**Torpedo-shaped autonomous underwater vehicle for seabed survey, with its carrying cradle**

**Who needs it**
- Naval and harbour survey crews who work from small boats, two people and no crane.
- We are a young company. The first three vehicles must be with crews six months after go-ahead.

**What it must do**
- Survey for 8 hours at 1.5 m/s on one charge, and reach 2 m/s.
- Draw 90 W on average, from a 25.2 V supply.
- Dive to 100 m, IP68.
- Work in sea and fresh water at 0 to 30 °C, after lying on deck at up to 50 °C.
- Float up by itself if power fails.
- At the surface, fix its position by satellite and talk by radio.

**What it must carry**
- Two side-scan sonar arrays, 436 x 36 x 15 mm, one a side, facing 30° below level.
- Inertial navigator, 86 mm square flange, 145 mm long, 1.4 kg.
- Velocity log looking down, 90 mm across, 64 mm high, 0.8 kg.
- Acoustic modem looking down, 48 mm head; forward echo sounder; emergency pinger.

**Size, mass and handling**
- On its cradle it fits a locker of 2.4 x 0.35 x 0.6 m.
- No more than 40 kg with the cradle.
- One hand grip for recovery, good for 300 N upward.
- Each steering fin stands 25 N sideways.

**Use and upkeep**
- Charges without being opened.
- The crew can reach the batteries with hand tools.
- The crew can check for leaks before a dive.

**Volume and cost**
- 20 vehicles a year.
- €15,000 a vehicle for made parts and assembly. Instruments, motor, electronics and batteries are budgeted apart.

The designer's answer:

## What 100 m and eight hours ask

At 100 m the sea presses with 1 MPa. Eight hours at 90 W take 720 Wh. Three 257 Wh packs give 771 Wh, or 8.6 h.

The bought electronics draw 32.5 W, about 38 W through their converters. For drag I allow 20 N at 2 m/s, so 11 N at 1.5 m/s. That is 17 W of towing power, or about 42 W electrical with a 50% propeller and an 80% motor. The sum is 80 W, which leaves 10 W for steering and losses.

## Choices that shape the vehicle

A vehicle that barely floats weighs what it displaces, here an estimated 33 litres.

| Choice | Option | At the brief's limits | Result |
|---|---|---|---|
| Hull diameter | 120 mm | 33 litres need 2.9 m; the locker has 2.4 | out |
| | 180 mm, same length | 1.44 times the volume, about 47 kg | out |
| | **150 mm** | 2.12 m long | taken |
| Middle hull | acetal, 11 mm wall | 6.8 kg per metre | out |
| | **aluminium, 4 mm wall** | 5.0 kg per metre, same collapse pressure | taken |
| Propeller drive | shaft through a sliding seal | 1 MPa at 0.6 m/s of rubbing, next to the motor | out |
| | **magnets through a closed cup** | only static seals | taken |
| Fin drive | servo in line with the fin | 6 mm left for a coupling | out |
| | **servo beside it, with gears** | the gland carries the shaft, not the servo | taken |

The tail cone and nose are flooded. Motor, servos, batteries, computers and navigator are dry.

## Walls and seams

The aluminium tubes collapse at E t³ / (4(1−ν²) r³) = 69,000 x 4³ / (3.56 x 73³) = 3.2 MPa. The acetal barrel, with an 11 mm wall, reaches about the same for short loads; creep lowers that. Thick frames inside the tubes take blind screw holes for sonar bars and keel, so those screws do not pierce the hull.

Each of the four sealed hull seams that open has two 3 mm O-rings and ten M4 screws on their wet side. Where acetal enters aluminium, the radial gap is 0.25 mm. At 50 °C the acetal takes up 71 x 87e-6 x 30 = 0.19 mm, so a dry joint still slides. Acetal also swells in water, which can use up the 0.06 mm left. The rings are squeezed 25% when centred at 20 °C. At 0 °C, with the spigot wholly off centre, about 9% remains at nominal sizes. These screws are therefore tightened crosswise.

## Turning the propeller through a closed wall

A frameless motor, rated 0.8 N m and 1.2 peak, turns a steel bell on two 6900 bearings. Eight magnets in the bell drag eight on the wet rotor, 1:1. The magnet faces stand 4 mm apart, with a 1 mm titanium cup between them. The coupling should slip at 3 N m, 2.5 times the motor's peak, so only the shock of a sudden jam makes it slip.

At 2 m/s the propeller needs about 80 W; at 1,500 rpm that is 0.5 N m, inside the motor's rating. Thrust goes into a water-lubricated bush flange: 20 N over 126 mm² is 0.16 MPa. The motor's aluminium pod gives its heat to the water in the cone. A zinc anode guards the pod against the titanium.

## Four fins, four servos

The 25 N load acts 5 mm behind the shaft and asks 0.13 N m. The servo through its 20:30 gears gives 0.4 rated and 1.1 peak. The 6 mm shaft bends over 45 mm: 25 x 45 / 20.9 = 54 MPa. At the hole for the fin's screw it sees up to 25 x 17 / 6 = 71 MPa, against a yield of 500. The acetal bush sees 171 N, about 6 MPa. A dowel stops each fin at 30°, beyond its working 25°.

## Floating, upright and at the surface

Foam in the nose carries the instruments there. Three steel blocks under the keel lower the centre of gravity. Fresh water lifts 33 x 0.025 = 0.8 kg less, so two blocks of 0.4 kg (weighed in water) come off. A resin-filled mast holds both aerials and the lamps above the hull.

The handle is cast in one with the saddle under the mast. At 300 N in mid grip its weakest section sees 300 x 67 / 1,070 = 19 MPa, and about 41 MPa with the pull at the grip's very end.

## Materials and processes at 20 a year

The cost aim and the date rule out moulds. Only the propeller and the saddle need a die, for wax. The cost aim also puts acetal in the tail and nose, where it needs no coating, and keeps titanium to one small cup.

| Pieces | Material | Process and what it asks |
|---|---|---|
| Tail and nose sections | acetal | turned from bar, then milled; round shapes |
| Hull tubes, joint rings | 6061-T6 | turned; short tubes, so that frames can be bored from both ends |
| Motor pod, bush carrier | 6061-T6, hard anodised | turned |
| Barrier cup | titanium grade 2 | turned, bore first |
| Shafts, wet rotor | 316 | turned; shafts ground |
| Propeller; saddle | phosphor bronze; A356 | investment-cast, then drilled |
| Fins, servo holder | PA12 | powder-printed |
| Fin gears | C45 on brass | hobbed |
| Mast and cap | resin | printed |
| Sonar fairings | ASA | milled |
| Ballast; log bracket | 316 | sawn; laser-cut and bent |
| Chassis | aluminium | laser-cut; trays bent |
| Cradle | HDPE, 6063 | routed; sawn profile |

Motor, servos, magnets, bearings, seals, packs, cards, instruments and connectors are bought. We make the power, motor, servo and lamp boards and the leak probes.

## Leads that let the hull slide off

Power runs mainly along port, data mainly along starboard. The leads from saddle and mast end in one plug at the chassis root, the two sonar leads at their card, and those from the nose in one plug on the navigator's plate. Each is joined while its section stands 100 mm short of home.

## Building and opening it

1. Build the wet rotor, cup and motor into the pod.
2. Fit glands, shafts and gears to the fin housing, then the pod and the servo core.
3. Add tail cone, propeller, fins and barrel.
4. Bolt the loaded chassis to the tail ring, and the ring to the barrel.
5. Bond the tubes, add saddle, mast and keel, and slide this hull over the chassis.
6. Add sonar bars and log housing, test under vacuum, then close the flooded nose.

To reach the batteries, the crew takes off both sonar bars (four screws), which cover part of one seam, and then undoes two seams, 20 screws. Charging needs none of this.

## Check against the brief

- **8 h at 1.5 m/s; 2 m/s; 90 W:** to be tested. The supply is 25.2 V: met. Whether the 7% of charge in hand covers aged packs at 0 °C must be worked out.
- **100 m, IP68, 0 to 30 °C:** to be tested. The cold, off-centre seam is the weak spot: its squeeze must be summed with all tolerances, and the groove made shallower if too little is left.
- **50 °C on deck:** not shown for the sliding joints until swelling is in the sum; if they jam, the spigots must be smaller and their grooves shallower. Packs and electronics are to be tested.
- **Floats up unpowered, sea and fresh:** to be tested. The estimate is 0.6 kg of lift. There is no drop weight, so about 0.6 litres of leakage cancels it; the buyer must say whether one is needed.
- **Satellite and radio:** to be tested.
- **Instruments:** met but for play round the arrays, which face 30° below level as asked. Their pockets are exactly 436 x 36 mm and must be milled 0.4 mm longer and wider. The others have seats that fit.
- **Locker:** met, 2.12 x 0.312 x 0.52 m in 2.4 x 0.35 x 0.6.
- **40 kg:** not yet shown. The budget is 30 kg and 3 for the cradle; trimming to 33 litres may bring the total to about 36. Mass and volume must be summed piece by piece before release.
- **Grip, 300 N:** met: 41 MPa at worst, and A356 yields at about 80 even without heat treatment. It sits some 0.42 m behind the estimated centre of gravity, so the nose hangs and needs the second person.
- **Fins, 25 N:** met. Even at the tip the load gives at most 25 x 67 / 6 = 279 MPa at the screw hole, of 500.
- **Closed charging, hand tools, leak check:** met by the socket, the screwed seams and the vacuum plug.
- **€15,000:** not costed; prices for the made parts and hours for assembly are needed. Acetal ends, printed fins and laser-cut chassis serve it.
- **20 a year, first three in six months:** not shown; a plan with delivery times is needed. The two wax dies come first.

Two more points: rated propeller torque heels the vehicle about 17° from rest. This stays open: the motor board must limit the starting torque, and the heel with two ballast blocks off must be worked out. The vehicle also rolls off its cradle beyond 24° of tilt, so it must be strapped down on a boat. A strap at the fore end alone would let the tail swing out of its seat, so the cradle has two, one near each end, each sewn to a loop round the starboard rail. Before release a tilt test of the loaded cradle must show that the two hold; both are closed over the hull before anyone lifts the cradle.

design.py (build123d, millimetres) builds the pieces and their assembly, and ends with product, the parts list, where each made piece names the folder of its shop programs. Its other words: bodies: what moves as one, the first standing still; joins: how the copies of a body hold; joints: a tree, each at 0 in the pose drawn; couples: gears, screws, belts and cables; cables: drawn only; order: each copy with the way it comes from, and how far; show: about six seconds of the product at work; yearly: how many are made in a year; spec: the ratings, loads, sizes and flows of such a product; drives: what moves each axis. Part 1 of 5:

FILE: design.py
"""Light autonomous underwater vehicle, naval survey fit, on its cradle.

X runs forward from the tip of the tail cone, Y to port, Z up. Angles round the hull count from the top toward starboard.
A turned outline is a list of (station, radius); a third number is the radius of the arc that ends there.
"""

import functools
import math
from typing import NamedTuple

from build123d import *


def sin(degrees):
    return math.sin(math.radians(degrees))


def cos(degrees):
    return math.cos(math.radians(degrees))


def tan(degrees):
    return math.tan(math.radians(degrees))


class Holes(NamedTuple):
    """A pattern of like holes. Each runs from its place along -Z of that place."""

    places: list
    d: float
    depth: float
    pitch: float = 0  # tapped: d and depth are those of the thread
    sink: float = 0  # diameter of a 90 degree countersink
    reamed: bool = False
    blind: bool = False

    @property
    def drilled(self):
        return self.depth + (1.6 * self.pitch if self.blind else 0)


class Grooves(NamedTuple):
    """O-ring grooves of one size."""

    middles: list
    width: float
    floor: float  # radius
    rim: float  # radius


FORWARD, AFT, UNDER = Rot(0, 90, 0), Rot(0, -90, 0), Rot(180, 0, 0)  # turn +Z that way
ACROSS = Plane.YZ.location  # stands a flat piece across the hull
UP = (Align.CENTER, Align.CENTER, Align.MIN)
DOWN = (Align.CENTER, Align.CENTER, Align.MAX)


def radial(x, r, angles):
    """Places on a cylinder about X, looking outward."""
    return [Pos(x, 0, 0) * Rot(a, 0, 0) * Pos(0, 0, r) for a in angles]


def axial(x, r, angles, facing):
    """Places on a bolt circle about X, looking forward or aft."""
    return [place * facing for place in radial(x, r, angles)]


def spaced(count, first=0):
    return [first + 360 * k / count for k in range(count)]


def corners(x, y, z=0):
    return [Pos(i * x, j * y, z) for i in (-1, 1) for j in (-1, 1)]


# ---------------------------------------------------------------- hull
AXIS_Z = 192  # hull axis above the floor
HULL_R = 75
FIN_HOUSING_X, BARREL_X, TAIL_RING_X = 170, 311, 441  # seams of the tail
AFT_TUBE_X, MID_TUBE_X, FORE_TUBE_X = 508, 860, 1150
LOG_HOUSING_X, MODEM_HOUSING_X, NOSE_CAP_X = 1630, 1792, 1950
EDGE = 0.3  # chamfer at each seam

# Module joint: spigot in a seat of 142 H8, two 3 mm O-rings, ten M4 screws on their wet side
SEAT_R, SPIGOT_R, SPIGOT_L, WET_SPIGOT_L = 71, 70.95, 30, 22
FREE_SPIGOT_R = 70.75  # acetal in an aluminium tube: it still slides at 60 C
RELIEF, RELIEF_L, LEAD_IN = 0.8, 10, 2.2  # the rings pass the screw holes untouched, and then meet a cone of 20 degrees
MODULE_BORE_R = 56
HULL_CORD, HULL_GROOVE_W, HULL_GROOVE_DEPTH, HULL_GROOVES = 3, 4, 2.45, (16, 23)
FREE_GROOVE_W, FREE_GROOVE_DEPTH = 4.1, 2.25  # acetal in an aluminium tube: its rings stay squeezed when it shrinks in cold water and lies off centre
SEAM_SCREWS, SEAM_OFFSET, SEAM_SUNK, SEAM_TIP_R = spaced(10), 7, 0.2, 61.6
PRY_ANGLES, PRY_R, PRY_L, PRY_W, PRY_DEPTH = spaced(2, 162), 72.1, 14, 6, 2  # two levers part a sealed joint
M4_HEAD, M5_HEAD, M3_HEAD, M2_HEAD = 8.96, 11.2, 6.72, 4.48  # ISO 10642


def wet_spigot(seam, way):
    """Outline of a male joint, from the hull's surface to its tip."""
    return [(seam - way * EDGE, HULL_R), (seam, HULL_R - EDGE), (seam, SPIGOT_R), (seam + way * (WET_SPIGOT_L - 2), SPIGOT_R), (seam + way * WET_SPIGOT_L, SPIGOT_R - 0.7)]


def wet_socket(seam, way, bore_r):
    """Outline of a female joint, from its mouth to the bore behind it."""
    floor = seam + way * (WET_SPIGOT_L + 0.5)
    return [(seam, SEAT_R + 0.5), (seam + way * 1.4, SEAT_R), (floor, SEAT_R), (floor, bore_r)]


def spigot(seam, way, r=SPIGOT_R):
    """A sealed male joint, whose step fills the socket's relief under the screws."""
    step = seam + way * (RELIEF_L - 0.5)
    return [(seam - way * EDGE, HULL_R), (seam, HULL_R - EDGE), (seam, r + RELIEF), (step, r + RELIEF), (step + way * LEAD_IN, r), (seam + way * (SPIGOT_L - 2), r), (seam + way * SPIGOT_L, r - 0.7)]


def socket_mouth(seam, way):
    return [(seam, SEAT_R + RELIEF + EDGE), (seam + way * EDGE, SEAT_R + RELIEF), (seam + way * RELIEF_L, SEAT_R + RELIEF), (seam + way * (RELIEF_L + LEAD_IN), SEAT_R)]


def socket(seam, way, bore_r):
    """A sealed female joint."""
    floor = seam + way * (SPIGOT_L + 0.5)
    return socket_mouth(seam, way) + [(floor, SEAT_R), (floor, bore_r)]


def lip(seam, way):
    return [(seam, HULL_R - EDGE), (seam + way * EDGE, HULL_R)]


def hull_grooves(seam, way, width=HULL_GROOVE_W, depth=HULL_GROOVE_DEPTH):
    return Grooves([seam + way * x for x in HULL_GROOVES], width, SEAT_R - depth, SPIGOT_R)


def seam_sinks(seam, way):
    return Holes(radial(seam + way * SEAM_OFFSET, HULL_R, SEAM_SCREWS), 4.5, HULL_R - SEAT_R + 1, sink=M4_HEAD + 2 * SEAM_SUNK)


def seam_threads(seam, way, r=SPIGOT_R):
    return Holes(radial(seam + way * SEAM_OFFSET, r + RELIEF, SEAM_SCREWS), 4, r + RELIEF - SEAM_TIP_R, 0.7, blind=True)


def wet_seam_threads(seam, way, bore_r):
    return Holes(radial(seam + way * SEAM_OFFSET, SPIGOT_R, SEAM_SCREWS), 4, SPIGOT_R - bore_r + 1.5, 0.7)


def pry_places(seam, way):
    """On a spigot's shoulder, looking toward its tip; X points outward or inward."""
    return axial(seam, PRY_R + PRY_W / 2, PRY_ANGLES, FORWARD if way > 0 else AFT)


# ---------------------------------------------------------------- tail cone and propeller drive
TAIL_ANGLE, TAIL_BLEND_R = 13.25, 300
BLEND_X = BARREL_X - TAIL_BLEND_R * sin(TAIL_ANGLE)


def tail_r(x):
    """Radius of the straight part of the tail."""
    return HULL_R - TAIL_BLEND_R * (1 - cos(TAIL_ANGLE)) - (BLEND_X - x) * tan(TAIL_ANGLE)


CONE_WALL, CONE_FLOOR_X, CONE_MOUTH_R, CONE_MOUTH_L = 4.1, 45, 44.6, 10
CONE_SCREW_X, CONE_SCREWS, CONE_SUNK = 118, spaced(8), 0.35
SHAFT_D, SHAFT_BUSH_BORE, SHAFT_BUSH_D, SHAFT_BUSH_L, SHAFT_BUSH_FLANGE = 8, 8.05, 10, 10, 15
RUNNING = 0.03  # off a shaft's diameter
CONE_OUTSIDE = [(0, tail_r(0) - 0.8), (1, tail_r(1)), (FIN_HOUSING_X - EDGE, tail_r(FIN_HOUSING_X - EDGE)), (FIN_HOUSING_X, tail_r(FIN_HOUSING_X) - EDGE)]
CONE_ROOM = [(CONE_FLOOR_X, tail_r(CONE_FLOOR_X) - CONE_WALL), (FIN_HOUSING_X - CONE_MOUTH_L - 3, tail_r(FIN_HOUSING_X - CONE_MOUTH_L - 3) - CONE_WALL),
             (FIN_HOUSING_X - CONE_MOUTH_L, CONE_MOUTH_R), (FIN_HOUSING_X - 0.5, CONE_MOUTH_R), (FIN_HOUSING_X, CONE_MOUTH_R + 0.5)]
CONE_INSIDE = [(0, SHAFT_BUSH_D / 2 + EDGE), (EDGE, SHAFT_BUSH_D / 2), (CONE_FLOOR_X, SHAFT_BUSH_D / 2), *CONE_ROOM]


def on_cone(x, angles, below=0):
    return [place * Rot(0, -TAIL_ANGLE, 0) * Pos(0, 0, -below) for place in radial(x, tail_r(x), angles)]


CONE_HOLES = [Holes(on_cone(CONE_SCREW_X, CONE_SCREWS), 4.5, 5, sink=M4_HEAD + 2 * CONE_SUNK),
              Holes([p for x in (100, 150) for p in on_cone(x, [180, 300])], 4, 5)]  # flood and drain the cone on both sides of the carrier

PROP_X, PROP_HUB_D, PROP_HUB_L, PROP_BORE, PROP_CLOCK = -26, 13, 21, 6.1, 28
PROP_PITCH, PROP_BLADES = 110, 3  # left-handed
BLADE_ROWS = [(4, 19, 4.4), (12, 22, 3.8), (24, 27, 3.1), (38, 31, 2.5), (52, 30, 2.1), (59, 27, 1.8), (62.5, 22, 1.6)]  # radius, chord, thickness
BLADE_EDGE, BLADE_ROOT_ANGLE = 1.2, 58
PROP_PIN_D, PROP_PIN_L, PROP_SLOT_W, PROP_SLOT_DEPTH = 2, 12, 2.3, 3
PROP_HOLES = [Holes([Pos(PROP_HUB_L / 2, 0, 0) * FORWARD], PROP_BORE, PROP_HUB_L + 1)]

# Both thrust faces are on the carrier. The bush in the cone's tip only steadies the shaft, and the cone is free to grow toward the collar
END_FLOAT, FLANGE_T, TIP_GAP = 0.2, 1, 1.5
THRUST_COLLAR_D, THRUST_COLLAR_L = 16, 8  # DIN 705 A, set against a feeler gauge
COLLAR_X, COLLAR_D, COLLAR_STEP, COLLAR_SCREW_X = PROP_X + PROP_HUB_L / 2, 17, 6, 9.5
COLLAR_L = -FLANGE_T - TIP_GAP - COLLAR_X
COLLAR_OUTSIDE = [(0, PROP_HUB_D / 2 - 0.3), (0.3, PROP_HUB_D / 2), (7, COLLAR_D / 2), (COLLAR_L - 0.3, COLLAR_D / 2), (COLLAR_L, COLLAR_D / 2 - 0.3)]
COLLAR_INSIDE = [(0, PROP_BORE / 2), (COLLAR_STEP, PROP_BORE / 2), (COLLAR_STEP, SHAFT_D / 2), (COLLAR_L - 0.3, SHAFT_D / 2), (COLLAR_L, SHAFT_D / 2 + 0.3)]
COLLAR_HOLES = [Holes(radial(COLLAR_SCREW_X, COLLAR_D / 2, [90]), 3, 6, 0.5)]

# Magnetic coupling and motor
CARRIER_X, CUP_X, POD_X = 110, 128, 131
POD_R, POD_BORE_R, POD_BOLT_R, POD_BOLTS = 35, 27, 31, spaced(4, 22.5)
CARRIER_L, CARRIER_PILOT_L, CARRIER_GAP, CARRIER_SEAT_X, CARRIER_HEAD_D = CUP_X - CARRIER_X, 2, 0.05, 12, 6.5
CUP_BORE_R, CUP_WALL, CUP_DEPTH, CUP_L, CUP_SPIGOT_END = 16, 1, 40, 42, 10
CARRIER_R = tail_r(CARRIER_X) - CONE_WALL - CARRIER_GAP
CARRIER_OUTSIDE = [(0, CARRIER_R - 0.4), (0.5, CARRIER_R + 0.5 * tan(TAIL_ANGLE)), ((POD_R - CARRIER_R) / tan(TAIL_ANGLE), POD_R), (CARRIER_L - EDGE, POD_R), (CARRIER_L, POD_R - EDGE),
                   (CARRIER_L, CUP_BORE_R - 0.04), (CARRIER_L + CARRIER_PILOT_L - 0.4, CUP_BORE_R - 0.04), (CARRIER_L + CARRIER_PILOT_L, CUP_BORE_R - 0.4)]
CARRIER_INSIDE = [(0, SHAFT_BUSH_D / 2 + EDGE), (EDGE, SHAFT_BUSH_D / 2), (CARRIER_L + CARRIER_PILOT_L - EDGE, SHAFT_BUSH_D / 2), (CARRIER_L + CARRIER_PILOT_L, SHAFT_BUSH_D / 2 + EDGE)]
CARRIER_BOLT_HOLES = Holes(axial(CARRIER_SEAT_X, POD_BOLT_R, POD_BOLTS, AFT), 3.4, CARRIER_L - CARRIER_SEAT_X + 1)
CARRIER_FLUSH_HOLES = Holes(axial(0, 11.5, spaced(4), AFT), 4, CARRIER_L + CARRIER_PILOT_L + 1)
CARRIER_THREADS = Holes([Pos(-CARRIER_X, 0, 0) * p for p in on_cone(CONE_SCREW_X, CONE_SCREWS, (CONE_WALL + CARRIER_GAP) * cos(TAIL_ANGLE))], 4, 7.5, 0.7, blind=True)
POD_ANODE_D, POD_ANODE_T = 14, 8  # zinc, against the titanium of the cup
POD_ANODE_THREAD = Holes(axial(0, 20, [67.5], AFT), 4, 9.3, 0.7, blind=True)
CUP_FLANGE_T = POD_X - CUP_X
CUP_OUTSIDE = [(0, POD_R - EDGE), (EDGE, POD_R), (CUP_FLANGE_T - EDGE, POD_R), (CUP_FLANGE_T, POD_R - EDGE), (CUP_FLANGE_T, POD_BORE_R - 0.05), (CUP_SPIGOT_END - 1.2, POD_BORE_R - 0.05),
               (CUP_SPIGOT_END, POD_BORE_R - 0.5), (CUP_SPIGOT_END, CUP_BORE_R + CUP_WALL), (CUP_L - 0.5, CUP_BORE_R + CUP_WALL), (CUP_L, CUP_BORE_R + CUP_WALL - 0.5)]
CUP_INSIDE = [(0, CUP_BORE_R + 0.5), (0.5, CUP_BORE_R), (CUP_DEPTH, CUP_BORE_R), (CUP_DEPTH, 0), (CUP_L, 0)]
CUP_GROOVE = Grooves([6], 2.7, POD_BORE_R - 1.55, POD_BORE_R)
CUP_HOLES = [Holes(axial(0, POD_BOLT_R, POD_BOLTS, AFT), 3.4, CUP_FLANGE_T + 1)]

MAGNET_X, MAGNET_L, MAGNET_W, MAGNET_T, POLES = 140, 25, 8, 4, 8
WET_ROTOR_X, WET_ROTOR_AF, WET_NOSE_R, WET_PIN_X, WET_PIN_D = CUP_X + CARRIER_PILOT_L + FLANGE_T + END_FLOAT, 20, 8, 3, 3
CAN_X, CAN_L, CAN_BORE_R, CAN_WALL, CAN_END_T = 136, 31, 14.7, 0.8, 1  # it seals on an O-ring, over magnets that are potted in epoxy
WET_ROTOR_L, SHAFT_END_X = CAN_X + CAN_L - CAN_END_T - WET_ROTOR_X, 156
WET_ROTOR_OUTSIDE = [(0, WET_NOSE_R - EDGE), (EDGE, WET_NOSE_R), (CAN_X - WET_ROTOR_X, WET_NOSE_R), (CAN_X - WET_ROTOR_X, CAN_BORE_R - 0.03), (MAGNET_X - WET_ROTOR_X, CAN_BORE_R - 0.03),
                     (MAGNET_X - WET_ROTOR_X, 11), (WET_ROTOR_L, 11)]
WET_ROTOR_BORE = Holes([AFT], SHAFT_D, SHAFT_END_X - WET_ROTOR_X + 1, reamed=True, blind=True, sink=SHAFT_D + 0.6)
WET_ROTOR_GROOVE = Grooves([MAGNET_X - 1.8 - WET_ROTOR_X], 2, CAN_BORE_R - 1.15, CAN_BORE_R)
WET_ROTOR_PIN_HOLE = Holes(radial(WET_PIN_X, WET_NOSE_R, [0]), WET_PIN_D, 2 * WET_NOSE_R + 1)
CAN_OUTSIDE = [(0, CAN_BORE_R + CAN_WALL), (CAN_L - EDGE, CAN_BORE_R + CAN_WALL), (CAN_L, CAN_BORE_R + CAN_WALL - EDGE)]
CAN_INSIDE = [(0, CAN_BORE_R + 0.4), (1.1, CAN_BORE_R), (CAN_L - CAN_END_T, CAN_BORE_R), (CAN_L - CAN_END_T, 0), (CAN_L, 0)]

SHAFT_X, STUB_D, STUB_THREAD_L = -44, 6, 8.5  # this shaft and those of the fins are of cold-drawn bar, yield 500 MPa
SHAFT_L, SHAFT_STEP_X, SHAFT_R = SHAFT_END_X - SHAFT_X, COLLAR_X + COLLAR_STEP - SHAFT_X, (SHAFT_D - RUNNING) / 2
SHAFT_OUTSIDE = [(0, STUB_D / 2 - 0.7), (0.7, STUB_D / 2), (SHAFT_STEP_X, STUB_D / 2), (SHAFT_STEP_X, SHAFT_R - 0.2), (SHAFT_STEP_X + 0.5, SHAFT_R), (SHAFT_L - 0.5, SHAFT_R), (SHAFT_L, SHAFT_R - 0.5)]
PROP_PIN_X = COLLAR_X - PROP_SLOT_DEPTH / 2
SHAFT_HOLES = [Holes(radial(PROP_PIN_X - SHAFT_X, STUB_D / 2, [0]), PROP_PIN_D, STUB_D + 1),
               Holes(radial(WET_ROTOR_X + WET_PIN_X - SHAFT_X, SHAFT_R, [0]), WET_PIN_D, SHAFT_D + 1)]

MOTOR_X, MOTOR_D, MOTOR_STACK, MOTOR_GAP_D, MOTOR_GAP, MOTOR_BORE, MOTOR_RIM, MOTOR_COILS, MOTOR_SLOTS, MOTOR_POLES = 181, 60, 18, 43, 0.6, 33, 1.8, 4, 18, 20
BELL_X, BELL_R, BELL_AF, BELL_CORNER, BELL_FLOOR_X, BELL_BACK_X, BELL_END_X = 139.5, 26, 44, 6, 171.5, 175.5, 202
BEARING_BORE, BEARING_D, BEARING_W, BEARING_RING_D, BEARING_XS = 10, 22, 6, 13.8, (177, 196)  # 6900
BEARING_SEAT_R = (BEARING_D - 0.01) / 2  # M7: the outer rings turn
BELL_L, BELL_POCKET, BELL_NECK_R = BELL_END_X - BELL_X, MAGNET_X + MAGNET_L - BELL_X, (MOTOR_BORE - 0.04) / 2
BELL_OUTSIDE = [(0, BELL_R - 0.5), (0.5, BELL_R), (BELL_BACK_X - BELL_X - 0.5, BELL_R), (BELL_BACK_X - BELL_X, BELL_R - 0.5), (BELL_BACK_X - BELL_X, 18.5), (MOTOR_X - 2 - BELL_X, 18.5),
                (MOTOR_X - 2 - BELL_X, BELL_NECK_R), (BELL_L - 0.5, BELL_NECK_R), (BELL_L, BELL_NECK_R - 0.5)]
BELL_AFT_BORE = [(0, 21), (BELL_POCKET, 21), (BELL_POCKET, 18), (BELL_FLOOR_X - BELL_X, 18), (BELL_FLOOR_X - BELL_X, BEARING_SEAT_R + 0.4), (BELL_FLOOR_X - BELL_X + 0.4, BEARING_SEAT_R),
                 (BEARING_XS[0] + BEARING_W - BELL_X, BEARING_SEAT_R), (BEARING_XS[0] + BEARING_W - BELL_X, 9.5)]
BELL_FORE_BORE = [(BEARING_XS[1] - BELL_X, 9.5), (BEARING_XS[1] - BELL_X, BEARING_SEAT_R), (BELL_L - 0.4, BEARING_SEAT_R), (BELL_L, BEARING_SEAT_R + 0.4)]
SPACER_L, SPACER_BORE, SPACER_D = BEARING_XS[1] - BEARING_XS[0] - BEARING_W, 10.1, 13
POD_END_X, POD_SPIGOT_R, POD_FLANGE_R, POD_FLANGE_T, POD_FLANGE_BOLT_R, POD_FLANGE_BOLTS = 208, 36, 44.5, 5, 40.5, spaced(6)
POD_L, POD_SEAM, STATOR_SEAT_R, CAP_BOLT_R, CAP_BOLTS = POD_END_X - POD_X, FIN_HOUSING_X - POD_X, (MOTOR_D + 0.05) / 2, 32.6, spaced(4)
POD_OUTSIDE = [(0, POD_R - EDGE), (EDGE, POD_R), (POD_SEAM - POD_FLANGE_T, POD_R), (POD_SEAM - POD_FLANGE_T, POD_FLANGE_R - 0.5), (POD_SEAM - POD_FLANGE_T + 0.5, POD_FLANGE_R), (POD_SEAM - EDGE, POD_FLANGE_R),
               (POD_SEAM, POD_FLANGE_R - EDGE), (POD_SEAM, POD_SPIGOT_R - 0.05), (POD_L - 1.5, POD_SPIGOT_R - 0.05), (POD_L, POD_SPIGOT_R - 0.5)]
POD_INSIDE = [(0, POD_BORE_R + 0.45), (1.2, POD_BORE_R), (MOTOR_X - 7 - POD_X, POD_BORE_R), (MOTOR_X - 7 - POD_X, 29), (MOTOR_X - POD_X, 29), (MOTOR_X - POD_X, STATOR_SEAT_R),
              (POD_L - 0.4, STATOR_SEAT_R), (POD_L, STATOR_SEAT_R + 0.4)]
POD_GROOVES = Grooves([POD_SEAM + 7, POD_SEAM + 15], HULL_GROOVE_W, POD_SPIGOT_R - HULL_GROOVE_DEPTH, POD_SPIGOT_R)
POD_HOLES = [Holes(axial(0, POD_BOLT_R, POD_BOLTS, AFT), 3, 8, 0.5, blind=True),
             Holes(axial(POD_SEAM - POD_FLANGE_T, POD_FLANGE_BOLT_R, POD_FLANGE_BOLTS, AFT), 3.4, POD_FLANGE_T + 1),
             Holes(axial(POD_L, CAP_BOLT_R, CAP_BOLTS, FORWARD), 2.5, 6, 0.45, blind=True)]
MOTOR_CAP_X, MOTOR_CAP_T, MOTOR_CAP_R, MOTOR_LEAD_R, MOTOR_LEADS = BEARING_XS[0] + 0.5, 5, 35.8, 24, (45, 315)
LEAD_BUSH_BORE, LEAD_BUSH_D, LEAD_BUSH_BARB, LEAD_BUSH_GRIP = 6, 8, 0.35, 6.6
CAP_FACE, CAP_SHOULDER = POD_END_X - MOTOR_CAP_X, BELL_END_X - MOTOR_CAP_X
MOTOR_CAP_OUTSIDE = [(0, BEARING_BORE / 2 - 0.4), (0.4, BEARING_BORE / 2), (CAP_SHOULDER, BEARING_BORE / 2), (CAP_SHOULDER, SPACER_D / 2), (CAP_FACE - 1.5, SPACER_D / 2), (CAP_FACE - 1.5, MOTOR_D / 2 - 0.4),
                     (CAP_FACE - 1.1, MOTOR_D / 2), (CAP_FACE, MOTOR_D / 2), (CAP_FACE, MOTOR_CAP_R), (CAP_FACE + MOTOR_CAP_T - 0.5, MOTOR_CAP_R), (CAP_FACE + MOTOR_CAP_T, MOTOR_CAP_R - 0.5)]
MOTOR_CAP_HOLES = [Holes([AFT], 4, 10, 0.7, blind=True),
                   Holes(axial(CAP_FACE + MOTOR_CAP_T, CAP_BOLT_R, CAP_BOLTS, FORWARD), 2.7, MOTOR_CAP_T + 1),
                   Holes(axial(CAP_FACE + MOTOR_CAP_T, MOTOR_LEAD_R, MOTOR_LEADS, FORWARD), LEAD_BUSH_D, MOTOR_CAP_T + 2.5, sink=LEAD_BUSH_D + 0.6)]

# ---------------------------------------------------------------- fins
FIN_X, FIN_ANGLES, FIN_RANGE = 224, spaced(4), 25
FIN_POSES = (0, 0, -13, 0)
FIN_TIP_Z, FIN_ROOT_GAP, FIN_BOSS_D = 155, 3, 11
FIN_ROOT, FIN_TIP = (-50, 28), (-48, 6)  # trailing and leading edge, from the shaft
FIN_THICKNESS, FIN_TRAILING_T = 0.16, 1.2  # NACA 0016
FIN_SCREW_Z, FIN_SCREW_Y, FIN_SHAFT_D, FIN_SHAFT_PLAY = 88, 5.2, 6, 0.2
RECESS_D, RECESS_Z = 30, 56
# Gland, seal and gears
GLAND_THREAD, GLAND_PITCH, GLAND_D, GLAND_FLANGE_T, GLAND_Z, GLAND_SEAT_D, GLAND_SEAT_DEPTH, GLAND_LAND_D = 18, 1.5, 29, 3, 46.7, 10, 7, 6.03
GLAND_L = RECESS_Z + GLAND_FLANGE_T - GLAND_Z
GLAND_RING, GLAND_GROOVE = (21, 2), (20.6, 26, 1.5)  # O-ring bore and cord; its groove: inside, outside, depth
FIN_RING, FIN_BUSH_L, FIN_BUSH_FLANGE, FIN_BUSH_PRESS, FIN_BUSH_BORE = (6, 2.4), 4, 15, 0.08, 6.1  # the bore closes by 0.05 in the gland
FIN_BUSH_Z = RECESS_Z + GLAND_FLANGE_T - FIN_BUSH_L
FIN_FOOT_Z = FIN_BUSH_Z + FIN_BUSH_L + FLANGE_T + 0.1
GLAND_OUTSIDE = [(0, GLAND_THREAD / 2 - 1), (1, GLAND_THREAD / 2), (GLAND_L - GLAND_FLANGE_T, GLAND_THREAD / 2), (GLAND_L - GLAND_FLANGE_T, GLAND_D / 2), (GLAND_L - 0.5, GLAND_D / 2), (GLAND_L, GLAND_D / 2 - 0.5)]
GLAND_INSIDE = [(0, GLAND_LAND_D / 2), (GLAND_L - GLAND_SEAT_DEPTH, GLAND_LAND_D / 2), (GLAND_L - GLAND_SEAT_DEPTH, GLAND_SEAT_D / 2), (GLAND_L - 0.6, GLAND_SEAT_D / 2), (GLAND_L, GLAND_SEAT_D / 2 + 0.3)]
GLAND_RELIEF = Grooves([GLAND_L - GLAND_FLANGE_T - 1.25], 2.5, GLAND_THREAD / 2 - 1.1, GLAND_THREAD / 2)
GLAND_HOLES = [Holes(axial(GLAND_L, 11.5, spaced(2, 90), FORWARD), 2, 1.2, blind=True)]  # for a pin spanner
FIN_BUSH_R = (GLAND_SEAT_D + FIN_BUSH_PRESS) / 2
FIN_BUSH_OUTSIDE = [(0, FIN_BUSH_R - 0.25), (0.6, FIN_BUSH_R), (FIN_BUSH_L, FIN_BUSH_R), (FIN_BUSH_L, FIN_BUSH_FLANGE / 2), (FIN_BUSH_L + FLANGE_T, FIN_BUSH_FLANGE / 2)]
FIN_BUSH_INSIDE = [(0, FIN_BUSH_BORE / 2), (FIN_BUSH_L + FLANGE_T - EDGE, FIN_BUSH_BORE / 2), (FIN_BUSH_L + FLANGE_T, FIN_BUSH_BORE / 2 + EDGE)]
MODULE, FOLLOWER_TEETH, LEADER_TEETH, BACKLASH = 1, 30, 20, 0.12
FIN_RATIO = -FOLLOWER_TEETH / LEADER_TEETH
FOLLOWER_Z, FOLLOWER_HUB_L, FOLLOWER_HUB_D, FOLLOWER_W, FOLLOWER_BACK, FOLLOWER_SCREW_Z = 33, 7, 14, 5, 8.5, 3.5
WASHER_Z, WASHER_T = FOLLOWER_Z + FOLLOWER_HUB_L + FOLLOWER_W, 1.6
FOLLOWER_HOLES = [Holes([Pos(FOLLOWER_HUB_D / 2, 0, FOLLOWER_SCREW_Z) * FORWARD], 3, 5.5, 0.5)]
FIN_SHAFT_L, FIN_SHAFT_R, FIN_FLAT_L, FIN_FLAT_DEPTH = 66, (FIN_SHAFT_D - RUNNING) / 2, 7, 1
FIN_FLAT_RUN_OUT_R = 10  # the flat ends in a ramp, which the O-ring rides up
FIN_SHAFT_OUTSIDE = [(0, FIN_SHAFT_R - 0.4), (1, FIN_SHAFT_R), (FIN_SHAFT_L - 1, FIN_SHAFT_R), (FIN_SHAFT_L, FIN_SHAFT_R - 0.4)]
FIN_SHAFT_HOLES = [Holes(radial(FIN_SCREW_Z - FOLLOWER_Z, FIN_SHAFT_R, [90]), 3, FIN_SHAFT_D + 1, 0.5)]
SERVO_X = FIN_X + MODULE * (FOLLOWER_TEETH + LEADER_TEETH) / 2
SERVO_L, SERVO_W, SERVO_NOSE, SERVO_BOTTOM_Z, SERVO_EAR_Z, SERVO_EAR_T, SERVO_TOP_Z, SERVO_EARS = 35, 15, 7.5, 8.5, 28, 2, 37.5, (-10.5, 30.5)
LEADER_Z, LEADER_W, LEADER_BORE, HUB_D, HUB_T, HUB_BOLT_R = 40.5, 4, 5, 16, 2.5, 5.5
LEADER_HOLES = [Holes([Pos(0, y, LEADER_W) for y in (-HUB_BOLT_R, HUB_BOLT_R)], 2.2, LEADER_W + 1, sink=M2_HEAD)]
HOLDER_X, HOLDER_ARM_W, HOLDER_FLANGE_T, HOLDER_FLANGE_R, HOLDER_BORE_R, HOLDER_BOLT_R, HOLDER_BOLTS = 235, 21, 4, 32, 12, 26, spaced(4, 45)
SERVO_PLATE_X, SERVO_PLATE_T, SERVO_PLATE_R, PLATE_BOLT_R, PLATE_BOLTS = 288, 6, 55.7, 52.5, spaced(4, 45)
PLATE_CABLE_AT, PLATE_CABLE_D, TAIL_STANDOFF_AT = (20, 40), 10, (38, 22)
GEAR_ROOM_X, GEAR_ROOM_R = 205, 49
STOP_ANGLE, STOP_D, STOP_L = 30, 4, 20  # a dowel meets the follower's cut back, before the servo's own stop
STOP_X = FIN_X - (FOLLOWER_BACK + 0.4 * STOP_D * sin(STOP_ANGLE)) / cos(STOP_ANGLE) - STOP_L
PROBE_W, PROBE_H, PROBE_T, PROBE_Z, TAIL_PROBE_Z, PROBE_PLUG = 32, 16, 1, -60.5, -44, (0, 3.5)  # leak probes: in the tail, and in the bilge at each end of the hull
PROBE_HOLES = [(-12, 3), (12, 3)]

FIN_HOUSING_SEAM = BARREL_X - FIN_HOUSING_X
FIN_HOUSING_L = FIN_HOUSING_SEAM + SPIGOT_L
FIN_HOUSING_TAPER = [(0, tail_r(FIN_HOUSING_X) - EDGE), (EDGE, tail_r(FIN_HOUSING_X + EDGE)), (BLEND_X - FIN_HOUSING_X, tail_r(BLEND_X)), (FIN_HOUSING_SEAM - EDGE, HULL_R, TAIL_BLEND_R)]
FIN_HOUSING_OUTSIDE = FIN_HOUSING_TAPER + spigot(FIN_HOUSING_SEAM, 1)[1:]
FIN_HOUSING_INSIDE = [(0, POD_SPIGOT_R + 0.6), (1.6, POD_SPIGOT_R), (GEAR_ROOM_X - FIN_HOUSING_X, POD_SPIGOT_R), (GEAR_ROOM_X - FIN_HOUSING_X, GEAR_ROOM_R), (SERVO_PLATE_X - FIN_HOUSING_X, GEAR_ROOM_R),
                      (SERVO_PLATE_X - FIN_HOUSING_X, MODULE_BORE_R), (FIN_HOUSING_L - 1, MODULE_BORE_R), (FIN_HOUSING_L, MODULE_BORE_R + 1)]
FIN_HOUSING_GROOVES = hull_grooves(FIN_HOUSING_SEAM, 1)
FIN_PORTS = Holes(radial(FIN_X - FIN_HOUSING_X, RECESS_Z, FIN_ANGLES), GLAND_THREAD, 11, GLAND_PITCH)
FIN_HOUSING_HOLES = [seam_threads(FIN_HOUSING_SEAM, 1),
                     Holes(axial(0, POD_FLANGE_BOLT_R, POD_FLANGE_BOLTS, AFT), 3, 8, 0.5, blind=True),
                     Holes(axial(SERVO_PLATE_X - FIN_HOUSING_X, PLATE_BOLT_R, PLATE_BOLTS, FORWARD), 3, 11, 0.5, blind=True),
                     Holes(axial(GEAR_ROOM_X - FIN_HOUSING_X, WASHER_Z - FOLLOWER_W / 2, FIN_ANGLES, FORWARD), STOP_D - 0.05, GEAR_ROOM_X - STOP_X, reamed=True, blind=True)]
FIN_HOUSING_PRY = pry_places(FIN_HOUSING_SEAM, 1)

BARREL_SEAM, BARREL_BORE_R, BARREL_BORE_L = TAIL_RING_X - BARREL_X, 64, 120
BARREL_OUTSIDE = lip(0, 1) + spigot(BARREL_SEAM, 1)
BARREL_INSIDE = socket(0, 1, BARREL_BORE_R) + [(BARREL_BORE_L, BARREL_BORE_R), (BARREL_BORE_L, MODULE_BORE_R), (BARREL_SEAM + SPIGOT_L, MODULE_BORE_R)]
BARREL_GROOVES = hull_grooves(BARREL_SEAM, 1)
BARREL_HOLES = [seam_sinks(0, 1), seam_threads(BARREL_SEAM, 1)]
BARREL_PRY = pry_places(BARREL_SEAM, 1)

CHASSIS_BOLT_R, CHASSIS_BOLTS = 51, spaced(4, 45)
SONAR_ANGLES, SONAR_SCREW_XS = (120, 240), (492, 974)  # each sonar bar is screwed to the tail ring and to the mid tube
VENT_X, VENT_ANGLE, VENT_RECESS_D, VENT_R = 490, 300, 24, 66  # the vacuum plug lies sunk in the port side
TAIL_RING_SEAM, TAIL_RING_FLANGE_R, TAIL_RING_FLANGE_T = AFT_TUBE_X - TAIL_RING_X, 45, 17
TAIL_RING_L = TAIL_RING_SEAM + SPIGOT_L
TAIL_RING_OUTSIDE = lip(0, 1) + spigot(TAIL_RING_SEAM, 1, FREE_SPIGOT_R)
TAIL_RING_INSIDE = socket(0, 1, MODULE_BORE_R) + [(TAIL_RING_L - TAIL_RING_FLANGE_T, MODULE_BORE_R), (TAIL_RING_L - TAIL_RING_FLANGE_T, TAIL_RING_FLANGE_R), (TAIL_RING_L, TAIL_RING_FLANGE_R)]
TAIL_RING_GROOVES = hull_grooves(TAIL_RING_SEAM, 1, FREE_GROOVE_W, FREE_GROOVE_DEPTH)
TAIL_RING_PRY = pry_places(TAIL_RING_SEAM, 1)
VENT_PORT = Holes(radial(VENT_X - TAIL_RING_X, VENT_R, [VENT_ANGLE]), 10, VENT_R - MODULE_BORE_R + 1.5, 1)
CHASSIS_BOLT_HOLES = Holes(axial(TAIL_RING_L, CHASSIS_BOLT_R, CHASSIS_BOLTS, FORWARD), 4.5, TAIL_RING_FLANGE_T + 1)
TAIL_RING_HOLES = [seam_sinks(0, 1), seam_threads(TAIL_RING_SEAM, 1, FREE_SPIGOT_R), CHASSIS_BOLT_HOLES,
                   Holes(radial(SONAR_SCREW_XS[0] - TAIL_RING_X, HULL_R, SONAR_ANGLES), 4, 9.3, 0.7, blind=True),
                   Holes([Pos(TAIL_RING_L, y, PROBE_Z + z) * FORWARD for y, z in PROBE_HOLES], 3, 6.5, 0.5, blind=True)]

# ---------------------------------------------------------------- saddle, handle and mast, from the mast's foot on top of the hull
MAST_X, SADDLE_H = 746, 16
SADDLE_FOOT, SADDLE_TOP = (-88, 82, 37, 12), (-86, 72, 30, 9)  # aft, fore, width, corner
HANDLE_ROWS = [((-85, 8), (-43, 8), 28), ((-86, 24), (-53, 24), 27), ((-87, 39), (-63, 42), 25), ((-91, 52), (-75, 61), 24), ((-100, 60), (-90, 75), 23), ((-115, 63), (-111, 81), 22),
               ((-141, 64), (-141, 80), 21), ((-175, 65), (-175, 78), 20), ((-204, 65), (-206, 76), 19), ((-216, 63), (-222, 73), 18), ((-221, 58), (-230, 64), 17), ((-224, 54), (-231, 56), 14)]  # inner edge, outer edge, width
SOCKET_X, SOCKET_Z, SOCKET_BOSS_D, SOCKET_THREAD, SOCKET_PITCH, SOCKET_PORT_X = -88, 18, 24, 12, 1.25, -64
SADDLE_SCREW_XS, SADDLE_SUNK, STEM_D, STEM_BORE = (-30, 20), 2.3, 16, 9
SADDLE_LIP = (50, 70, 26, 6)  # ahead of the mast plate, and level with it
# The socket's leads pass from saddle to hull in a sleeve with an O-ring in each, so the bond between the two seals nothing
PORT_SLEEVE_D, PORT_SLEEVE_BORE, PORT_SLEEVE_DEEP, LEAD_HOLE_D, SMALL_GROOVE_W, SMALL_GROOVE_DEPTH = 12, 7, 8, 8, 2.1, 1.15
PORT_SLEEVE_R, PORT_SLEEVE_END = (PORT_SLEEVE_D - 0.06) / 2, PORT_SLEEVE_DEEP - 0.2
PORT_SLEEVE_OUTSIDE = [(-PORT_SLEEVE_END, PORT_SLEEVE_R - 0.4), (1 - PORT_SLEEVE_END, PORT_SLEEVE_R), (PORT_SLEEVE_END - 1, PORT_SLEEVE_R), (PORT_SLEEVE_END, PORT_SLEEVE_R - 0.4)]
PORT_SLEEVE_INSIDE = [(-PORT_SLEEVE_END, PORT_SLEEVE_BORE / 2 + 0.5), (0.5 - PORT_SLEEVE_END, PORT_SLEEVE_BORE / 2), (PORT_SLEEVE_END - 0.5, PORT_SLEEVE_BORE / 2), (PORT_SLEEVE_END, PORT_SLEEVE_BORE / 2 + 0.5)]
PORT_SLEEVE_GROOVES = Grooves([-4.2, 4.2], SMALL_GROOVE_W, PORT_SLEEVE_D / 2 - SMALL_GROOVE_DEPTH, PORT_SLEEVE_R)
MAST_PLATE, MAST_PLATE_T, MAST_SCREWS = (-47, 49, 28, 5), 3, [(x, y) for x in (-40, 42) for y in (-9, 9)]
STEM_COLLAR_D, STEM_COLLAR_T, STEM_BELOW, STEM_ABOVE = 20, 1.5, 26, 25
SADDLE_HOLES = [Holes([Pos(0, 0, SADDLE_H)], STEM_D, SADDLE_H + 2, reamed=True, sink=STEM_D + 1),
                Holes([Pos(x, 0, SADDLE_H) for x in SADDLE_SCREW_XS], 5.5, SADDLE_H + 1, sink=M5_HEAD + 2 * SADDLE_SUNK),
                Holes([Pos(x, y, SADDLE_H) for x, y in MAST_SCREWS], 4, 8.2, 0.7, blind=True),
                Holes([Pos(SOCKET_PORT_X, 0, 0) * UNDER], PORT_SLEEVE_D, PORT_SLEEVE_DEEP, reamed=True, sink=PORT_SLEEVE_D + 1.6, blind=True),
                Holes([Pos(SOCKET_PORT_X, 0, 0) * UNDER], LEAD_HOLE_D, SOCKET_Z + 2, blind=True),
                Holes([Pos(SOCKET_X, 0, SOCKET_Z) * AFT], LEAD_HOLE_D, SOCKET_PORT_X - SOCKET_X + 2, blind=True),
                Holes([Pos(SOCKET_X, 0, SOCKET_Z) * AFT], SOCKET_THREAD, 14.5, SOCKET_PITCH, blind=True)]
MAST_RECESS_D = STEM_COLLAR_D + 0.4
STEM_R, STEM_L = (STEM_D - 0.1) / 2, STEM_BELOW + STEM_ABOVE
STEM_OUTSIDE = [(0, STEM_R - 0.4), (1, STEM_R), (STEM_BELOW, STEM_R), (STEM_BELOW, STEM_COLLAR_D / 2), (STEM_BELOW + STEM_COLLAR_T, STEM_COLLAR_D / 2), (STEM_BELOW + STEM_COLLAR_T, STEM_R), (STEM_L - 0.5, STEM_R), (STEM_L, STEM_R - 0.5)]
STEM_INSIDE = [(0, STEM_BORE / 2 + 0.8), (0.8, STEM_BORE / 2), (STEM_L, STEM_BORE / 2)]
STEM_GROOVES = Grooves([4.5, 18], SMALL_GROOVE_W, STEM_D / 2 - SMALL_GROOVE_DEPTH, STEM_R)
MAST_RAKE, MAST_H, MAST_CAP_Z, MAST_NOSE, MAST_TAIL = 11, 234, 161, (22, 13), (-25, 10)  # centre and radius of the leading and trailing edge
MAST_FRAME = Pos(0, 0, MAST_CAP_Z) * Pos(-MAST_CAP_Z * tan(MAST_RAKE), 0, 0) * Rot(0, -MAST_RAKE, 0)  # along the rake, from the cap's underside
LAMP_BOARD_W, LAMP_BOARD_BELOW, LAMP_BOARD_ABOVE, BOARD_T, MAST_POCKET_T, MAST_GRIP, MAST_CHANNEL_D = 54, 34, 28, 1.6, 5.2, 4, 8.6
LAMP_SLOT_T, LAMP_PARTS_H = BOARD_T + 0.3, 3
LAMP_BOARD_Y = (MAST_POCKET_T - LAMP_SLOT_T) / 2  # the board stands against the port wall of its pocket
MAST_SOCKET_DEPTH = STEM_ABOVE - MAST_PLATE_T + 0.5
MAST_CHANNEL_U = MAST_SOCKET_DEPTH * sin(MAST_RAKE)
HELIX_U, HELIX_D, HELIX_L, STUB_U, STUB_AERIAL_D, STUB_AERIAL_L = -10, 16, 38, 14, 14, 38
FILL_U, FILL_D = 2.5, 4  # mast and stem are poured full of resin through the cap, so no air is left in them and no way into the hull

# ---------------------------------------------------------------- sonar bars and keel
SONAR_X, SONAR_H, SONAR_SLOPE, SONAR_EDGE_R = 474, 29, 12, 4
SONAR_L, SONAR_W, SONAR_AFT_R, SONAR_FORE_R = 512, 48, 23, 10  # at the outer face
SONAR_DEEP = 8  # the flanks reach this far below the hull's crown
ARRAY_X, ARRAY_L, ARRAY_W, ARRAY_T, ARRAY_CORNER = 525, 436, 36, 15, 6
SONAR_SEATS, SONAR_SEAT_D, SONAR_PORT_X, SONAR_WELL_D, PORT_SPOT_D, PORT_SPOT_DEPTH = (17, 19), 8, 735, 22, 19, 0.8
SONAR_SLOT_W = 14  # the aft screw lies in an open slot
SONAR_HOLES = [Holes([Pos(x - SONAR_X, 0, seat)], 4.8, seat + 1) for x, seat in zip(SONAR_SCREW_XS, SONAR_SEATS)]
KEEL_X, KEEL_L, KEEL_W, KEEL_T, KEEL_SUNK, KEEL_SCREW_XS = 715, 810, 16, 5, 0.8, (730, 766, SONAR_SCREW_XS[1], 1416)
WEIGHT_L, WEIGHT_W, WEIGHT_T, WEIGHT_EDGE_R, WEIGHT_HOLE_PITCH, WEIGHT_SUNK = 74, 20, 10, 4, 38, 0.5
KEEL_WEIGHT_XS = (1410, 1486)
KEEL_TRIM_XS = [KEEL_WEIGHT_XS[1] + WEIGHT_HOLE_PITCH * (0.5 - k) for k in range(21)]
KEEL_HOLES = [Holes([Pos(x - KEEL_X, 0, KEEL_T) for x in KEEL_SCREW_XS], 4.5, KEEL_T + 1, sink=M4_HEAD + 2 * KEEL_SUNK),
              Holes([Pos(x - KEEL_X, 0, KEEL_T) for x in KEEL_TRIM_XS if min(abs(x - s) for s in KEEL_SCREW_XS) > 10], 4, KEEL_T + 1.5, 0.7)]
WEIGHT_HOLES = [Holes([Pos(way * WEIGHT_HOLE_PITCH / 2, 0, WEIGHT_T) for way in (-1, 1)], 4.5, WEIGHT_T + 1, sink=M4_HEAD + 2 * WEIGHT_SUNK)]
# Ballast under the centre of buoyancy gives the righting moment; the two fore blocks come off for fresh water. A zinc anode guards the hull
BALLAST_W, BALLAST_T, BALLAST_SUNK = 36, 22, 1.5
BALLAST_XS, HULL_ANODE_X = [KEEL_TRIM_XS[k] - WEIGHT_HOLE_PITCH / 2 for k in (17, 15, 11)], KEEL_TRIM_XS[-1] + WEIGHT_HOLE_PITCH / 2
BALLAST_HOLES = [Holes([Pos(way * WEIGHT_HOLE_PITCH / 2, 0, BALLAST_T) for way in (-1, 1)], 4.5, BALLAST_T + 1, sink=M4_HEAD + 2 * BALLAST_SUNK)]

# ---------------------------------------------------------------- hull tubes: each keeps a thick frame for its blind holes
FRAME_R, AFT_FRAME, MID_FRAME, FORE_FRAME, FRAME_THREAD = 64, (674, 772), (966, 982), (1410, 1428), 7.3
JOINT_RING_L, JOINT_RING_BORE_R, JOINT_RIB_R, JOINT_RIB_W, JOINT_GROOVE_X = 56, 66, 72.5, 4, 20
FRAME_RAMP, JOINT_RAMP, JOINT_MOUTH_R = 12, 6, 69.5  # cones of 30 degrees lead the chassis over frames and joint rings
END_RING_L, END_LINE_R, END_LINE_DEPTH = 45, 0.5, 0.2


def tube_end(seam, way, frame_x, bonded):
    """Bore of a hull tube from one end to its frame."""
    rib = seam + way * (JOINT_RIB_W / 2 + 0.05)
    mouth = [(seam, JOINT_RIB_R + 0.1), (rib, JOINT_RIB_R + 0.1), (rib, SEAT_R + RELIEF), (rib + way * LEAD_IN, SEAT_R)] if bonded else socket_mouth(seam, way)
    return mouth + [(frame_x - way * FRAME_RAMP, SEAT_R), (frame_x, FRAME_R)]


def tube_outline(start, end, frame, bonded):
    outside = lip(0, 1) + lip(end - start, -1)[::-1]
    return outside, tube_end(0, 1, frame[0] - start, bonded[0]) + tube_end(end - start, -1, frame[1] - start, bonded[1])[::-1]


def frame_threads(start, end):
    """Blind holes for the sonar bars and the keel rail that fall on one tube."""
    sonar = [p for x in SONAR_SCREW_XS if start < x < end for p in radial(x - start, HULL_R, SONAR_ANGLES)]
    keel = [p for x in KEEL_SCREW_XS if start < x < end for p in radial(x - start, HULL_R, [180])]
    return Holes(sonar + keel, 4, FRAME_THREAD, 0.7, blind=True)


AFT_TUBE = tube_outline(AFT_TUBE_X, MID_TUBE_X, AFT_FRAME, (False, True))
MID_TUBE = tube_outline(MID_TUBE_X, FORE_TUBE_X, MID_FRAME, (True, True))
FORE_TUBE = tube_outline(FORE_TUBE_X, LOG_HOUSING_X, FORE_FRAME, (True, False))
AFT_LINE_X, FORE_LINE_X, END_LINE_FLOOR = END_RING_L, LOG_HOUSING_X - FORE_TUBE_X - END_RING_L, HULL_R - END_LINE_DEPTH
SONAR_PORTS = Holes(radial(SONAR_PORT_X - AFT_TUBE_X, HULL_R - PORT_SPOT_DEPTH, SONAR_ANGLES), 10, HULL_R - FRAME_R + 1.5, 1)

AFT_TUBE_HOLES = [seam_sinks(0, 1), frame_threads(AFT_TUBE_X, MID_TUBE_X),
                  Holes([Pos(MAST_X - AFT_TUBE_X + x, 0, HULL_R) for x in SADDLE_SCREW_XS], 5, 7.5, 0.8, blind=True),
                  Holes([Pos(MAST_X - AFT_TUBE_X, 0, HULL_R)], STEM_D, HULL_R - FRAME_R + 2, reamed=True, sink=STEM_D + 1.6),
                  Holes([Pos(MAST_X - AFT_TUBE_X + SOCKET_PORT_X, 0, HULL_R)], PORT_SLEEVE_D, PORT_SLEEVE_DEEP, reamed=True, sink=PORT_SLEEVE_D + 1.6, blind=True),
                  Holes([Pos(MAST_X - AFT_TUBE_X + SOCKET_PORT_X, 0, HULL_R)], LEAD_HOLE_D, HULL_R - FRAME_R + 1.5)]
MID_TUBE_HOLES = [frame_threads(MID_TUBE_X, FORE_TUBE_X)]
FORE_TUBE_HOLES = [frame_threads(FORE_TUBE_X, LOG_HOUSING_X), seam_sinks(LOG_HOUSING_X - FORE_TUBE_X, -1)]
JOINT_RING_HALF = [(JOINT_RIB_W / 2, JOINT_RIB_R), (JOINT_RIB_W / 2, SPIGOT_R), (JOINT_RING_L / 2 - 2, SPIGOT_R), (JOINT_RING_L / 2, SPIGOT_R - 0.7)]
JOINT_RING_OUTSIDE = [(-x, r) for x, r in JOINT_RING_HALF[::-1]] + JOINT_RING_HALF
JOINT_RING_INSIDE = [(-JOINT_RING_L / 2, JOINT_MOUTH_R), (JOINT_RAMP - JOINT_RING_L / 2, JOINT_RING_BORE_R), (JOINT_RING_L / 2 - JOINT_RAMP, JOINT_RING_BORE_R), (JOINT_RING_L / 2, JOINT_MOUTH_R)]
JOINT_RING_GROOVES = Grooves([-JOINT_GROOVE_X, JOINT_GROOVE_X], HULL_GROOVE_W, SEAT_R - HULL_GROOVE_DEPTH, SPIGOT_R)

# ---------------------------------------------------------------- nose: flooded ahead of the log housing's web
LOG_HOUSING_L, WEB_T, LOG_ROOM_R = MODEM_HOUSING_X - LOG_HOUSING_X, 20, 66
LOG_X, LOG_D, LOG_FACE_Z, LOG_TOP_Z, LOG_BOLT_R, LOG_BOLTS, LOG_BOLT_SEAT, LOG_BOSS_H = 1712, 90, -88, -24, 38, spaced(4, 45), 12, 14
WEB_PORT_R, WEB_PORTS, WEB_SCREW_AT = 40, (-60, -30, 0, 30, 60), (22, -2)
NAVIGATOR_BOLT_R, NAVIGATOR_PLATE_BOLTS, NAVIGATOR_PLATE_DOWELS, DOWEL_D, DOWEL_L = 63, (50, 110, 250, 310), (90, 270), 4, 12  # navigator and log share this housing
# One pin of each pair has a diamond head, whose lands stand across the line of the pair: it sets the angle, and lets their distance stray by 0.15 each way
DIAMOND_D, DIAMOND_L, DIAMOND_LAND, DIAMOND_ANGLE, DIAMOND_SHANK_D = 3.96, 6.5, 0.8, 60, 3  # its shoulder stops on the face that it is pressed into
PIN_SHANKS = (DOWEL_D, DIAMOND_SHANK_D)
LOG_HOUSING_OUTSIDE = spigot(0, -1, FREE_SPIGOT_R)[::-1] + lip(LOG_HOUSING_L, -1)[::-1]
LOG_HOUSING_DRY = [(-SPIGOT_L, MODULE_BORE_R + 1), (1 - SPIGOT_L, MODULE_BORE_R), (0, MODULE_BORE_R), (0, 0)]
LOG_HOUSING_WET = [(WEB_T, 0), (WEB_T, LOG_ROOM_R)] + wet_socket(LOG_HOUSING_L, -1, LOG_ROOM_R)[::-1]
LOG_HOUSING_GROOVES = hull_grooves(0, -1, FREE_GROOVE_W, FREE_GROOVE_DEPTH)
LOG_HOUSING_PRY = pry_places(0, -1)
LOG_HOUSING_HOLES = [seam_threads(0, -1, FREE_SPIGOT_R), seam_sinks(LOG_HOUSING_L, -1),
                     Holes(axial(WEB_T, WEB_PORT_R, WEB_PORTS, FORWARD), 10, WEB_T + 2, 1),
                     Holes([Pos(WEB_T, way * WEB_SCREW_AT[0], WEB_SCREW_AT[1]) * FORWARD for way in (-1, 1)], 4, 10.2, 0.7, blind=True),
                     Holes(axial(-SPIGOT_L, NAVIGATOR_BOLT_R, NAVIGATOR_PLATE_BOLTS, AFT), 4, 11.2, 0.7, blind=True),
                     *[Holes(axial(-SPIGOT_L, NAVIGATOR_BOLT_R, [angle], AFT), d - 0.05, DOWEL_L / 2 + 1, reamed=True, blind=True) for angle, d in zip(NAVIGATOR_PLATE_DOWELS, PIN_SHANKS)]]
BRACKET_T, BRACKET_W, BRACKET_L, BRACKET_H, BRACKET_BEND_R, BRACKET_WINDOW_D, BRACKET_HOLE_D = 4, 68, 97, 31, 4, 44, 4.5
BRACKET_LOG_X = LOG_X - LOG_HOUSING_X - WEB_T
LOG_BOLT_XYS = [(LOG_BOLT_R * cos(a), LOG_BOLT_R * sin(a)) for a in LOG_BOLTS]
BRACKET_THREADS = Holes([Pos(BRACKET_LOG_X + x, y, BRACKET_T) for x, y in LOG_BOLT_XYS], 4, BRACKET_T + 1.5, 0.7)

MODEM_HOUSING_L, MODEM_ROOM_R = NOSE_CAP_X - MODEM_HOUSING_X, 59
MODEM_X, MODEM_SEAT_Z, MODEM_SEAT_L, MODEM_BODY_D, MODEM_HEAD_D, MODEM_FACE_Z, MODEM_TOP_Z = 1875, -67, 76, 44, 48, -111, 15
GUARD_D, GUARD_BORE, GUARD_T, GUARD_BAR_W, GUARD_POST_R, GUARD_POSTS, GUARD_POST_D, GUARD_POST_L, MODEM_FLANGE_T = 68, 49, 3, 6, 29, spaced(4, 45), 7, 42, 4
GUARD_HOLE_D = 4.3
GUARD_XYS = [(GUARD_POST_R * cos(a), GUARD_POST_R * sin(a)) for a in GUARD_POSTS]
MODEM_HOUSING_OUTSIDE = wet_spigot(0, -1)[::-1] + lip(MODEM_HOUSING_L, -1)[::-1]
MODEM_HOUSING_INSIDE = [(-WET_SPIGOT_L, MODEM_ROOM_R)] + wet_socket(MODEM_HOUSING_L, -1, MODEM_ROOM_R)[::-1]
MODEM_HOUSING_HOLES = [wet_seam_threads(0, -1, MODEM_ROOM_R), seam_sinks(MODEM_HOUSING_L, -1)]
GUARD_THREADS = Holes([Pos(MODEM_X - MODEM_HOUSING_X + x, y, MODEM_SEAT_Z) * UNDER for x, y in GUARD_XYS], 4, 18.5, 0.7)
# A float of rigid closed-cell PVC foam, 200 kg/m3 and good for 300 m, carries the nose; the modem's body keys it, and the leads lie in its slot
FLOAT_X, FLOAT_L, FLOAT_R, FLOAT_FLOOR_Z, FLOAT_SLOT_W, FLOAT_SLOT_Z, FLOAT_BORE = 1775, 150, MODEM_ROOM_R - 0.5, -40, 16, MODEM_TOP_Z + 2, MODEM_BODY_D + 0.5

NOSE_L, NOSE_FLANK_R, NOSE_TIP_R, NOSE_TURN = 120, 140, 46, 22  # two arcs that meet where the outline has turned so far
NOSE_KNEE = (NOSE_L - NOSE_TIP_R * (1 - sin(NOSE_TURN)), HULL_R - NOSE_FLANK_R * (1 - cos(NOSE_TURN)))
NOSE_ROOM_R, NOSE_FLOOR_X, SOUNDER_D, SOUNDER_BOLT_R, SOUNDER_BOLTS, PINGER_R = 63, 96, 22, 18.5, spaced(3, 60), 32
NOSE_FLOOD_X, NOSE_FLOOD_D, NOSE_FLOODS = 28, 20, spaced(4, 27)
NOSE_OGIVE = [(NOSE_KNEE[0] - NOSE_FLANK_R * sin(NOSE_TURN), HULL_R), (*NOSE_KNEE, NOSE_FLANK_R), (NOSE_L, NOSE_KNEE[1] - NOSE_TIP_R * cos(NOSE_TURN), NOSE_TIP_R)]
NOSE_OUTSIDE = wet_spigot(0, -1)[::-1] + NOSE_OGIVE
NOSE_ROOM = [(-WET_SPIGOT_L, NOSE_ROOM_R), (56, NOSE_ROOM_R), (80, 56), (NOSE_FLOOR_X, 44)]
NOSE_INSIDE = NOSE_ROOM + [(NOSE_FLOOR_X, SOUNDER_D / 2), (NOSE_L, SOUNDER_D / 2)]
NOSE_HOLES = [wet_seam_threads(0, -1, NOSE_ROOM_R), Holes(radial(NOSE_FLOOD_X, HULL_R, NOSE_FLOODS), NOSE_FLOOD_D, 15),
              Holes(axial(NOSE_FLOOR_X, SOUNDER_BOLT_R, SOUNDER_BOLTS, AFT), 3, 7, 0.5, blind=True),
              Holes(axial(NOSE_FLOOR_X, PINGER_R, [0], AFT), 5, 11.3, 0.8, blind=True)]

# ---------------------------------------------------------------- chassis
CHASSIS_X, RIB_T, RIB_R = AFT_TUBE_X + SPIGOT_L, 8, 63.5
RIB_XS = (CHASSIS_X, 800, 1110, 1420)  # the root rib, and the three that the rails carry
RAIL_X, RAIL_Y, RAIL_T, RAIL_H, RAIL_TOP, RAIL_PLAY = CHASSIS_X + RIB_T, 54, 8, 25, 5, 0.25
RAIL_L, RAIL_BOTTOM, RAIL_MIDDLE = RIB_XS[-1] + 1.5 * RIB_T - RAIL_X, RAIL_TOP - RAIL_H, RAIL_TOP - RAIL_H / 2
RAIL_SCREWS, RAIL_WINDOW, RAIL_WINDOW_PITCH = (-6.5, 6.5), (48, 13), 58  # two screws at each rib, above and below the rail's middle
